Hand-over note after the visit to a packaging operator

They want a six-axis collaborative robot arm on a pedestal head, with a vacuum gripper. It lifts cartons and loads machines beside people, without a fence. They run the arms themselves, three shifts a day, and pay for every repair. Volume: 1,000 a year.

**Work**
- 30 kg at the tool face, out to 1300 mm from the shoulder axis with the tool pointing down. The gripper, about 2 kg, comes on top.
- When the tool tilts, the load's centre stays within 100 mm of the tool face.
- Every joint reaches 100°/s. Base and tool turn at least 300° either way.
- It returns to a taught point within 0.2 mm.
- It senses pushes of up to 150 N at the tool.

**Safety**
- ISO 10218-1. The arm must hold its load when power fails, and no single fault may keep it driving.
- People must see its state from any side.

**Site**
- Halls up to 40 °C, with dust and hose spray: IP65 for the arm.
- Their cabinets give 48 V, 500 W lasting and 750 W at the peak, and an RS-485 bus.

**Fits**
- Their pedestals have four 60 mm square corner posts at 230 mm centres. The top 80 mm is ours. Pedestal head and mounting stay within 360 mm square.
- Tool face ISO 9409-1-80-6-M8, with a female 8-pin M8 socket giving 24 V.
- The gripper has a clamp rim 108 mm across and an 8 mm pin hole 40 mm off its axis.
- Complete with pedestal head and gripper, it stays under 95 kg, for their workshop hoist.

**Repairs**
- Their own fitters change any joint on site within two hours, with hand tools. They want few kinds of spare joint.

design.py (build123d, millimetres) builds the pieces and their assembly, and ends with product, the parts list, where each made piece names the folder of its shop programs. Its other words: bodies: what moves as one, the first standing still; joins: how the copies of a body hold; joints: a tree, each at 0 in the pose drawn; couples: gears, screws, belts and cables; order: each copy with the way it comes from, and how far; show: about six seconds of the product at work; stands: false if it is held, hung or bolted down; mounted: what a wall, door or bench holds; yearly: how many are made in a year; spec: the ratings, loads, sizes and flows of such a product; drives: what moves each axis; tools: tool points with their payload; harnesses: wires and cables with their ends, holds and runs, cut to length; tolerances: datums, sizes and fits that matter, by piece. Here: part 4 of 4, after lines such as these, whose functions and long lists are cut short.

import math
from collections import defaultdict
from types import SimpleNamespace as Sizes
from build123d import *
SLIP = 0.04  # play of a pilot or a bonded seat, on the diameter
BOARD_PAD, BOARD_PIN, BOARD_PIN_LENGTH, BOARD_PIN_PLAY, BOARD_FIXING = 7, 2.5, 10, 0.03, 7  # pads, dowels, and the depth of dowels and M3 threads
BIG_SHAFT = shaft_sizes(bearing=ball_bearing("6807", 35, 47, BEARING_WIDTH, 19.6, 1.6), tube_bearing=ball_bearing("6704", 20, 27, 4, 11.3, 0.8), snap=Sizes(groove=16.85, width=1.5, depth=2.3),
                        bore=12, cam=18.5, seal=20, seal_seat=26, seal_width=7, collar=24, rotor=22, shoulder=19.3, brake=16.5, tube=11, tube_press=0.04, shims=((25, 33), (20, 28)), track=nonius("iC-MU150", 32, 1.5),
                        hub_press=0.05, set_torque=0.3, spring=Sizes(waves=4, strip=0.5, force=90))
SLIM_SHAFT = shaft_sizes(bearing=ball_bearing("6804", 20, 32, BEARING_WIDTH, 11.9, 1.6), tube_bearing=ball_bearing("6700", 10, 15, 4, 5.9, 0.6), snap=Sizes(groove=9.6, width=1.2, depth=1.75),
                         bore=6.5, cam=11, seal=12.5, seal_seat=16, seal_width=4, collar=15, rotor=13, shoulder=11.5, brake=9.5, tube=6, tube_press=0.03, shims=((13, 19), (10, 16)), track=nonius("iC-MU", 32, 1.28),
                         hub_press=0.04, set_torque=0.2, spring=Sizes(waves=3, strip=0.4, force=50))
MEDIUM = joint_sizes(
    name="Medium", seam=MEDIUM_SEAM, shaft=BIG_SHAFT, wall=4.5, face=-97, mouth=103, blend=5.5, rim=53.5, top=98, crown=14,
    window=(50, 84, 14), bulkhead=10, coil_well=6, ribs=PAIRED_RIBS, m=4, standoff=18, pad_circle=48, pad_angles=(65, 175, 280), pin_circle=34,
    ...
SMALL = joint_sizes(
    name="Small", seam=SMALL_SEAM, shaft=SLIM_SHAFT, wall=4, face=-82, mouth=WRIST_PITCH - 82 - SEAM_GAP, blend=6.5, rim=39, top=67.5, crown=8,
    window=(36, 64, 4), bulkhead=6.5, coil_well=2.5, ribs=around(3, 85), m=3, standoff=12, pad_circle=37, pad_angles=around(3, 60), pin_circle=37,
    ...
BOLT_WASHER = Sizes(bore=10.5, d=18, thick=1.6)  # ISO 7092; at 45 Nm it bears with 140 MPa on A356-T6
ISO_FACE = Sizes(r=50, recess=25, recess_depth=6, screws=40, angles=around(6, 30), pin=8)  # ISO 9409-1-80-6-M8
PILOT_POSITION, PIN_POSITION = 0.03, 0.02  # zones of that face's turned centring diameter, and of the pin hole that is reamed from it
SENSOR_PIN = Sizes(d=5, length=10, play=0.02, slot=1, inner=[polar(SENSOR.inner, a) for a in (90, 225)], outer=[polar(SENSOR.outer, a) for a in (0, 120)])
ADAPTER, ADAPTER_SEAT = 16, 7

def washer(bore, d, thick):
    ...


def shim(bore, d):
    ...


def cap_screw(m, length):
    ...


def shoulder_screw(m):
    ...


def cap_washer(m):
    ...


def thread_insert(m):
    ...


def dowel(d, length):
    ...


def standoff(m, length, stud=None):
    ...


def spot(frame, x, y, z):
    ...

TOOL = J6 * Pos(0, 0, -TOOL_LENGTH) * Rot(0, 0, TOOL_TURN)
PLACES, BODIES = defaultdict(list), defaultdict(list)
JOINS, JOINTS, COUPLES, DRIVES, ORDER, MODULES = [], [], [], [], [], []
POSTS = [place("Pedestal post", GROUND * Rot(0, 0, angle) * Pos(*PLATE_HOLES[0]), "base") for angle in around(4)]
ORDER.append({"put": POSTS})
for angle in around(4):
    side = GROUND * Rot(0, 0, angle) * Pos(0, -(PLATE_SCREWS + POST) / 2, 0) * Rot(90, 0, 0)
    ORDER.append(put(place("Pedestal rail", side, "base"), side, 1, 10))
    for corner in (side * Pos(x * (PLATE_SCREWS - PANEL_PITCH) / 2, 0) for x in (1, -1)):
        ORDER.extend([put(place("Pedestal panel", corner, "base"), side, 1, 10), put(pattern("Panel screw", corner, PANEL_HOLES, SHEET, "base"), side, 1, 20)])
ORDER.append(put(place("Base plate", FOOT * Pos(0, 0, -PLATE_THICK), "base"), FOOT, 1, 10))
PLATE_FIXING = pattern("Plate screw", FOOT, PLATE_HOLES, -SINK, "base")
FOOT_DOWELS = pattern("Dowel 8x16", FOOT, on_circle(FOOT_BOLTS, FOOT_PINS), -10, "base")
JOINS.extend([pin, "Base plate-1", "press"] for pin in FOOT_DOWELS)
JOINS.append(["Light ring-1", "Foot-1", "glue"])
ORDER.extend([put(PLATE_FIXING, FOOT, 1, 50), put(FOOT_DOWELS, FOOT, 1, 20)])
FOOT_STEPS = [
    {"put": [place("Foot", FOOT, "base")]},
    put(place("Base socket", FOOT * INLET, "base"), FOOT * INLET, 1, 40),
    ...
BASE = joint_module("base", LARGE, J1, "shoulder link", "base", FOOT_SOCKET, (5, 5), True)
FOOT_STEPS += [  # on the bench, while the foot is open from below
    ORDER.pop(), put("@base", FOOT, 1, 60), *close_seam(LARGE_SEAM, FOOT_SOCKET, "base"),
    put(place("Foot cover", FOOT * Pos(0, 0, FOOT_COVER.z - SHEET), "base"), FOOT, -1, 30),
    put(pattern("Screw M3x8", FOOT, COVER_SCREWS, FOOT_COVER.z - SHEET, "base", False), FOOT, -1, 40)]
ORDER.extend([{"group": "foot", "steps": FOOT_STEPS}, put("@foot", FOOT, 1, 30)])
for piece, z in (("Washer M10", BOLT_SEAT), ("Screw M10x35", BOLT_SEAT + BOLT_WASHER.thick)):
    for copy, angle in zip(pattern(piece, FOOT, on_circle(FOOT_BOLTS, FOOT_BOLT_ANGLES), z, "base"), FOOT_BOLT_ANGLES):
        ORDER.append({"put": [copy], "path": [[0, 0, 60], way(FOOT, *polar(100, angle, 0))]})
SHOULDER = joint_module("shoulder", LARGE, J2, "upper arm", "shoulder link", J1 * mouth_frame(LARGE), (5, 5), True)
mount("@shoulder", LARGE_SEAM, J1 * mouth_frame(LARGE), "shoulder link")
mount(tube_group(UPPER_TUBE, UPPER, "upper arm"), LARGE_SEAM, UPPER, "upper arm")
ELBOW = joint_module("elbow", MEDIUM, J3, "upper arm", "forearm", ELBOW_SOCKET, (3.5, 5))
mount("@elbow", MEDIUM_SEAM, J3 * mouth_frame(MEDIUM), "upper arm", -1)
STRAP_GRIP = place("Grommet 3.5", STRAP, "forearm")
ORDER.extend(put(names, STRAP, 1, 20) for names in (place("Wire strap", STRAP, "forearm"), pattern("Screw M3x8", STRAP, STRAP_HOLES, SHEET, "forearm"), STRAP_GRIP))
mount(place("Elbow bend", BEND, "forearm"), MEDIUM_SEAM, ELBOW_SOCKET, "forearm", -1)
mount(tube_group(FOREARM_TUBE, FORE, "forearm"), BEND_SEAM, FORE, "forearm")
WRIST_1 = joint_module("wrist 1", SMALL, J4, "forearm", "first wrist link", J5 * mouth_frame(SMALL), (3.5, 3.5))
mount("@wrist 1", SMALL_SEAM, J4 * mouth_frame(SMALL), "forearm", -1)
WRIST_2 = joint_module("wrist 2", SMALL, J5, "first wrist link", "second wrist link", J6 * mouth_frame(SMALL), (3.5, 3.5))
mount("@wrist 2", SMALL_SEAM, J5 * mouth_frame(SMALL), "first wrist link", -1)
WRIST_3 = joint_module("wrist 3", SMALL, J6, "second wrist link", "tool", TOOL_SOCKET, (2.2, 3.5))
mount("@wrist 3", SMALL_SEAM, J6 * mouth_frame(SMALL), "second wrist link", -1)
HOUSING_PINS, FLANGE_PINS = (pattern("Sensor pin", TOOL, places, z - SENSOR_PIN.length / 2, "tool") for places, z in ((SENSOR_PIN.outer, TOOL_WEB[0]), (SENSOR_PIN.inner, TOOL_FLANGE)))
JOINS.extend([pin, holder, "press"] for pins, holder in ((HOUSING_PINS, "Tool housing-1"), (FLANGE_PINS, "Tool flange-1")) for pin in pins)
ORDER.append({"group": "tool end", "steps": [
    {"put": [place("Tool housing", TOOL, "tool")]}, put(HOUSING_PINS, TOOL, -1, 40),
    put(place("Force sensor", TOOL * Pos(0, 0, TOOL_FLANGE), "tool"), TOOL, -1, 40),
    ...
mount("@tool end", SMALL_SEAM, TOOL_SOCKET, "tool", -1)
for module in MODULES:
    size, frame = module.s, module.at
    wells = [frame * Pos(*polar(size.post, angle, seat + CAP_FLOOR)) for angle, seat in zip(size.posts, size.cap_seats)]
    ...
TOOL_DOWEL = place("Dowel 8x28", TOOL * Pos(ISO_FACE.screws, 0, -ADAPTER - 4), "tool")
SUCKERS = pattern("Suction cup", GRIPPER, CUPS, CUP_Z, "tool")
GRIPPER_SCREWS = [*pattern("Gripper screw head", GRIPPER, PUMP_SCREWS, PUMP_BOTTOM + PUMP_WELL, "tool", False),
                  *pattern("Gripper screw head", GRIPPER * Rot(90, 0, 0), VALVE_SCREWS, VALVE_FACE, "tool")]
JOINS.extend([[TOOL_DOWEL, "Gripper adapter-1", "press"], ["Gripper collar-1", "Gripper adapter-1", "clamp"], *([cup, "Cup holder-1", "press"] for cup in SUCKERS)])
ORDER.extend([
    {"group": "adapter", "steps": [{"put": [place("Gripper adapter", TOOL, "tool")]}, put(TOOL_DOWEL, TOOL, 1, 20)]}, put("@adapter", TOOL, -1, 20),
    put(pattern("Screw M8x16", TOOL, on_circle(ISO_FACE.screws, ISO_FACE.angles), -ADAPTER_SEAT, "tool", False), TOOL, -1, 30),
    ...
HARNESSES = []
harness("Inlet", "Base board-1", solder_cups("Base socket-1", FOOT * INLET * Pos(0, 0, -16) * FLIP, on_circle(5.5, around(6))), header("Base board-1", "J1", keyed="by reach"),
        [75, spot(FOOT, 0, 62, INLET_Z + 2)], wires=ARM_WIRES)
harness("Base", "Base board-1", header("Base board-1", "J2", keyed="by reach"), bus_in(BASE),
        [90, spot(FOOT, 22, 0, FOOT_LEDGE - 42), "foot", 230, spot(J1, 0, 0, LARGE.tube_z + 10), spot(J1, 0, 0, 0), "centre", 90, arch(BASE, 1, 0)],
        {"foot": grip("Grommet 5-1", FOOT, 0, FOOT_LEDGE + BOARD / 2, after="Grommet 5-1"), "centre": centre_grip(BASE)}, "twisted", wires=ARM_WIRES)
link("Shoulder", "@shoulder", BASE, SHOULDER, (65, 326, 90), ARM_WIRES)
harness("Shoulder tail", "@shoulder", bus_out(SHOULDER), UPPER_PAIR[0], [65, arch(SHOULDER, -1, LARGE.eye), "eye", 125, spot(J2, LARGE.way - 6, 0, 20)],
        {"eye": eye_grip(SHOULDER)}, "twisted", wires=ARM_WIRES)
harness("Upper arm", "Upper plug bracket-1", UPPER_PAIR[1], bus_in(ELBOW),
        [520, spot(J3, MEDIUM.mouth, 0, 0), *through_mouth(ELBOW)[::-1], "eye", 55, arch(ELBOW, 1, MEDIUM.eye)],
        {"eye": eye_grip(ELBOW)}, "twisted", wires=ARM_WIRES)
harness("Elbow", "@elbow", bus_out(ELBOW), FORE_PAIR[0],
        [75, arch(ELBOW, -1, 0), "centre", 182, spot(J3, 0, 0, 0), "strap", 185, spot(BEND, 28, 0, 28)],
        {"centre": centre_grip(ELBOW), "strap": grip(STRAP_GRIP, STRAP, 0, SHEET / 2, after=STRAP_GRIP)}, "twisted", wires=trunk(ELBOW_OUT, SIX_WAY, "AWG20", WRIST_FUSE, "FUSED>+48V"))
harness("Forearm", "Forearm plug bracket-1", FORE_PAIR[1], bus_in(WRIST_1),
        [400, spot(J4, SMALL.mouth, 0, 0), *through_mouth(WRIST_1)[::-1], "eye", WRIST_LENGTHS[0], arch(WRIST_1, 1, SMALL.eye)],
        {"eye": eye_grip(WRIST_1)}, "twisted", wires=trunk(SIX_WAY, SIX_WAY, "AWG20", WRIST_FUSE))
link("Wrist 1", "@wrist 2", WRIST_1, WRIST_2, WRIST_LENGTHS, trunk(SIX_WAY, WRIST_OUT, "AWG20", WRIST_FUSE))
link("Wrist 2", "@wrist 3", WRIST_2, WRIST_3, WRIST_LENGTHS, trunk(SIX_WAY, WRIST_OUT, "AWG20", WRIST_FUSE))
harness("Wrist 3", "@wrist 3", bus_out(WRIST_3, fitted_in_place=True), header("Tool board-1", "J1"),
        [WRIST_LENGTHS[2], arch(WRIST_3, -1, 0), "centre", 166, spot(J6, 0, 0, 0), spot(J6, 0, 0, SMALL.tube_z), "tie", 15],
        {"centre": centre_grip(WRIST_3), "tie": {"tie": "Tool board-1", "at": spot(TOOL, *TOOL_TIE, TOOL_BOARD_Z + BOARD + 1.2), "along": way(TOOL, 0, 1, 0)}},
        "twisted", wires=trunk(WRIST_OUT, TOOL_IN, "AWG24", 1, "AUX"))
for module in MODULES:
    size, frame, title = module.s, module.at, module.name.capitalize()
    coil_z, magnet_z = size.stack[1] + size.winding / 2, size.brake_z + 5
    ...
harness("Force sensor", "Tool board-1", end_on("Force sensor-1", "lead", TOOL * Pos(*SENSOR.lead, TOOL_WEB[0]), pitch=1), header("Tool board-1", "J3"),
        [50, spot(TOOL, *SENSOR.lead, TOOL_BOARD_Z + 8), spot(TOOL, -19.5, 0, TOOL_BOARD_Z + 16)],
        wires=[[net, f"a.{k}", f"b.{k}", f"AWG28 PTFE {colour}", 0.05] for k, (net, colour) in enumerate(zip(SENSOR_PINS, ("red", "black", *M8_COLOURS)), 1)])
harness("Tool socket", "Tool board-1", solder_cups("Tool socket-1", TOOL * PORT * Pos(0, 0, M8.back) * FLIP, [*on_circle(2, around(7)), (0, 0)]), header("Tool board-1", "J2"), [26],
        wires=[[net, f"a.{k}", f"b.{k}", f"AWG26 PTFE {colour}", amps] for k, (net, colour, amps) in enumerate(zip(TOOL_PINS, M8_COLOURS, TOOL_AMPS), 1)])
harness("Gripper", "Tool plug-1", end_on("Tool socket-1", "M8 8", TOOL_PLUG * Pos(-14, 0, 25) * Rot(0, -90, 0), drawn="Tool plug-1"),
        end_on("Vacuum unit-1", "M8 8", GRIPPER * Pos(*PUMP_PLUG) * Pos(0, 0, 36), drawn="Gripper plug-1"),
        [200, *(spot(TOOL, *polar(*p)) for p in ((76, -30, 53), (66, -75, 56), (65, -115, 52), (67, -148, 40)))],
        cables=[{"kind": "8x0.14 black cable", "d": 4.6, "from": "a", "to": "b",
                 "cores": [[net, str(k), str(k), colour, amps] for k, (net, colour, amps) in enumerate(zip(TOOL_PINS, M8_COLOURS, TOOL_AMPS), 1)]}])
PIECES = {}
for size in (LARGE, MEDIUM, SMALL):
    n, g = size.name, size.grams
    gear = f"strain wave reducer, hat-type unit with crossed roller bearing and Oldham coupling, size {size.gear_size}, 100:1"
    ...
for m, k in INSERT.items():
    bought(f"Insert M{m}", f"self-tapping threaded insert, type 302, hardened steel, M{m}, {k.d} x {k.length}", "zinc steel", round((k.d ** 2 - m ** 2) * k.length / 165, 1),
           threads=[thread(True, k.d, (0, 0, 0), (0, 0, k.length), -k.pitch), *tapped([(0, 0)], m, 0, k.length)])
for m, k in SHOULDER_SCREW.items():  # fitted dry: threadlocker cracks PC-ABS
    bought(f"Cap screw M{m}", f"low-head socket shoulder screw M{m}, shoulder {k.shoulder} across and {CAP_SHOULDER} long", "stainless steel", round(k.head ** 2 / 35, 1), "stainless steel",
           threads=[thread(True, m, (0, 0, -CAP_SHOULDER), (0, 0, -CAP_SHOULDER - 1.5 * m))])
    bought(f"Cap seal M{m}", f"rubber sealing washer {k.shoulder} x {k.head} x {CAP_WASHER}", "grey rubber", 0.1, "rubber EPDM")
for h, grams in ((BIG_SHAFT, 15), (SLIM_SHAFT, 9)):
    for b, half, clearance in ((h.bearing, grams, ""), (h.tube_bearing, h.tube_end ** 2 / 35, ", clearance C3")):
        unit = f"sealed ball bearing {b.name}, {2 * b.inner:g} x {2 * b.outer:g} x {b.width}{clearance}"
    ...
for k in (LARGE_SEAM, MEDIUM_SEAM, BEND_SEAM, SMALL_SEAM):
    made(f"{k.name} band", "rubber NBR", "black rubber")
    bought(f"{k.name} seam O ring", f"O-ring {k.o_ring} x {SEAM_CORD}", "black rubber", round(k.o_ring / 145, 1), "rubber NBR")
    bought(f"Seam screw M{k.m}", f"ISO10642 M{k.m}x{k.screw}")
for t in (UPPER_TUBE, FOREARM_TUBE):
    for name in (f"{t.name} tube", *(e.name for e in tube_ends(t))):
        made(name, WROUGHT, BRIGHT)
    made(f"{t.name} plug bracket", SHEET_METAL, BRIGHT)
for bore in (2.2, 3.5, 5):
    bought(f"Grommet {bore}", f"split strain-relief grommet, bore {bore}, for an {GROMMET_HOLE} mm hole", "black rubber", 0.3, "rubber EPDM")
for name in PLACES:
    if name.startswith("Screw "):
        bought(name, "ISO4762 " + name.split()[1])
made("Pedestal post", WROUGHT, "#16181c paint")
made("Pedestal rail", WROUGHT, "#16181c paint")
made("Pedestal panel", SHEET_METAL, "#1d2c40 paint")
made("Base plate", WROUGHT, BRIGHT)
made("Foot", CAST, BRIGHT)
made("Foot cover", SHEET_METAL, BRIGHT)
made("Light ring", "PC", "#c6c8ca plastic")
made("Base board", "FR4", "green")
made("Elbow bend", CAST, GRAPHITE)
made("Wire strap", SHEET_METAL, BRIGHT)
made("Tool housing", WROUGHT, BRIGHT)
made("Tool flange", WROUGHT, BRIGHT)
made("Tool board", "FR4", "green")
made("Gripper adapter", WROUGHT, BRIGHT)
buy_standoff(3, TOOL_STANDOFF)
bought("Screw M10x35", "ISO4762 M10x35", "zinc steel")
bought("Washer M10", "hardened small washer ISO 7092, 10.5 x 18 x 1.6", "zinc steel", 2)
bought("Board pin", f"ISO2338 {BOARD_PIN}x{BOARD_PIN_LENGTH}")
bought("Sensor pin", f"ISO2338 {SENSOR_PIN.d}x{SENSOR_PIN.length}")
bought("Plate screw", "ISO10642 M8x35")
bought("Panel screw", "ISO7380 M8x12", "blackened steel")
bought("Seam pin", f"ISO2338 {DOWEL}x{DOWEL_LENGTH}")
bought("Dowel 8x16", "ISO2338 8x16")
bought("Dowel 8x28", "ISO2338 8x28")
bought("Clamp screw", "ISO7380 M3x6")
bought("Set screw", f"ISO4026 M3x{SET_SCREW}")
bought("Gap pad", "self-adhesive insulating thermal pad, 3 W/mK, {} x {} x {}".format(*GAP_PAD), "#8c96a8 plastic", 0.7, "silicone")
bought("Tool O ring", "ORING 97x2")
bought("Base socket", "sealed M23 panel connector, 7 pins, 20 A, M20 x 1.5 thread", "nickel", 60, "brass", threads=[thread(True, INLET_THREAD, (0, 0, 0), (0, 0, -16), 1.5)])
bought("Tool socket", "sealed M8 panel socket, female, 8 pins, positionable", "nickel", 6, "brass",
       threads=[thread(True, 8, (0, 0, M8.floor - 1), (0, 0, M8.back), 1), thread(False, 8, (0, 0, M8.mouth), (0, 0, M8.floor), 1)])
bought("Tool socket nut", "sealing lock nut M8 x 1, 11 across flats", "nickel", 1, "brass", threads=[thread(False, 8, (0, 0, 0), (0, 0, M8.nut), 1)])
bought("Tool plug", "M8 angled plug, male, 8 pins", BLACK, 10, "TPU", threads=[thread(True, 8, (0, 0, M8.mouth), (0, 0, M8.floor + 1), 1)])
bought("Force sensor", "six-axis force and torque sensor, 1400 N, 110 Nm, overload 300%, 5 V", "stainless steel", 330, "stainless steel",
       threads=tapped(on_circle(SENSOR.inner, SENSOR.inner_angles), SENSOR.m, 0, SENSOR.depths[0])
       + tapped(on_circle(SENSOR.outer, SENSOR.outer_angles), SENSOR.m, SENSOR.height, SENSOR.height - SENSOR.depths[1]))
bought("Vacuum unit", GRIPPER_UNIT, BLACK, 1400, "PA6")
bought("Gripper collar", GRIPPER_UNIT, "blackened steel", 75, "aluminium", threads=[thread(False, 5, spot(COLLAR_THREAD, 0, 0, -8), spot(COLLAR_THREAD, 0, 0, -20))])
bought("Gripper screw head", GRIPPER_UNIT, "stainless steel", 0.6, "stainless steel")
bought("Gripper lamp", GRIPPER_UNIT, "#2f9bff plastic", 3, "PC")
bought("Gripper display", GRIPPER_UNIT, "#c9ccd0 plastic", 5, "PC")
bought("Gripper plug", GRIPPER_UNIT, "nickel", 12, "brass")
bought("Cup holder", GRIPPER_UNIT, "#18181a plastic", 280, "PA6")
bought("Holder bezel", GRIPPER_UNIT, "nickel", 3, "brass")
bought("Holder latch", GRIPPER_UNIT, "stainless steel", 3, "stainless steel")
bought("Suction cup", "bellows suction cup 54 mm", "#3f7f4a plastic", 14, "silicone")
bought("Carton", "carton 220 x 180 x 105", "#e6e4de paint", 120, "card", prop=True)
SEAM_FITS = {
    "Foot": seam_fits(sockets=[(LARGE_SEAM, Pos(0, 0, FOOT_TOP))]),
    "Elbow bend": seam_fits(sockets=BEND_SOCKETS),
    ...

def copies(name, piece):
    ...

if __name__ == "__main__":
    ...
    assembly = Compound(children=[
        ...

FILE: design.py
        *copies("Board standoff M3x18", standoff(3, MEDIUM.standoff, BOARD_FIXING)),  # Board standoff M3x18
        *copies("Board standoff M3x12", standoff(3, SMALL.standoff, BOARD_FIXING)),  # Board standoff M3x12
        *copies("Board pin", dowel(BOARD_PIN, BOARD_PIN_LENGTH)),  # Board pin
        *copies("Sensor pin", dowel(SENSOR_PIN.d, SENSOR_PIN.length)),  # Sensor pin
        *copies("Washer M10", washer(BOLT_WASHER.bore, BOLT_WASHER.d, BOLT_WASHER.thick)),  # Washer M10
        *copies("Encoder shim 25x33", shim(*BIG_SHAFT.shims[0])),  # Encoder shim 25x33
        *copies("Encoder shim 20x28", shim(*BIG_SHAFT.shims[1])),  # Encoder shim 20x28
        *copies("Encoder shim 13x19", shim(*SLIM_SHAFT.shims[0])),  # Encoder shim 13x19
        *copies("Encoder shim 10x16", shim(*SLIM_SHAFT.shims[1])),  # Encoder shim 10x16
        *copies("Insert M6", thread_insert(6)),  # Insert M6
        *copies("Insert M5", thread_insert(5)),  # Insert M5
        *copies("Insert M3", thread_insert(3)),  # Insert M3
        *copies("Cap screw M4", shoulder_screw(4)),  # Cap screw M4
        *copies("Cap screw M3", shoulder_screw(3)),  # Cap screw M3
        *copies("Cap seal M4", cap_washer(4)),  # Cap seal M4
        *copies("Cap seal M3", cap_washer(3)),  # Cap seal M3
        *copies("Screw M8x16", cap_screw(8, 16)),  # Screw M8x16
    ])

product = {
    "name": "Six-axis collaborative robot arm, 30 kg, 1300 mm",
    "yearly": 1000,
    "pieces": PIECES,
    "bodies": dict(BODIES),
    "joins": JOINS,
    "joints": JOINTS,
    "couples": COUPLES,
    "drives": DRIVES,
    "tools": [{"on": "Tool flange-1", "at": spot(TOOL, 0, 0, 0), "payload_kg": 30}],
    "harnesses": HARNESSES,
    # pilot and pin of the tool face go in together: each pin hole is placed from its piece's probed centring diameter, and gauged
    "tolerances": SEAM_FITS | {
        "Tool flange": {"general": "ISO 2768-mK", "datums": [[-ISO_FACE.screws, 0, 0], [ISO_FACE.recess, 0, ISO_FACE.recess_depth / 2]],
                        "features": [{"at": [ISO_FACE.recess, 0, ISO_FACE.recess_depth / 2], "size": "H7", "position": PILOT_POSITION},
                                     {"at": [ISO_FACE.screws, 0, ISO_FACE.pin / 2], "size": "H7", "position": PIN_POSITION}]},
        "Gripper adapter": {"general": "ISO 2768-mK", "datums": [[-ISO_FACE.screws, 0, 0], [ISO_FACE.recess - SLIP / 2, 0, 2]],
                            "features": [{"at": [ISO_FACE.recess - SLIP / 2, 0, 2], "size": "h7", "position": PILOT_POSITION},
                                         {"at": [ISO_FACE.screws, 0, -ADAPTER / 2], "position": PIN_POSITION}]}},
    "order": ORDER,
    "show": [
        {"move": {"base": 70, "shoulder": -10, "elbow": -15, "wrist 1": -25, "wrist 3": -180}, "seconds": 1.4},
        {"move": {"shoulder": -30, "elbow": -46, "wrist 1": -76}, "seconds": 1},
        {"move": {"base": 20, "shoulder": -5, "elbow": -10, "wrist 1": -15, "wrist 2": 45, "wrist 3": 180}, "seconds": 2.4},
        {"move": {"base": 0, "shoulder": 0, "elbow": 0, "wrist 1": 0, "wrist 2": 0, "wrist 3": 0}, "seconds": 1.4}],
    "stands": False,
    "mounted": POSTS,
    "spec": {"grams": 82500, "volts": 48, "watts": 750, "ip": 65, "mates": [["Tool flange-1", "PCD 80"]]},
}
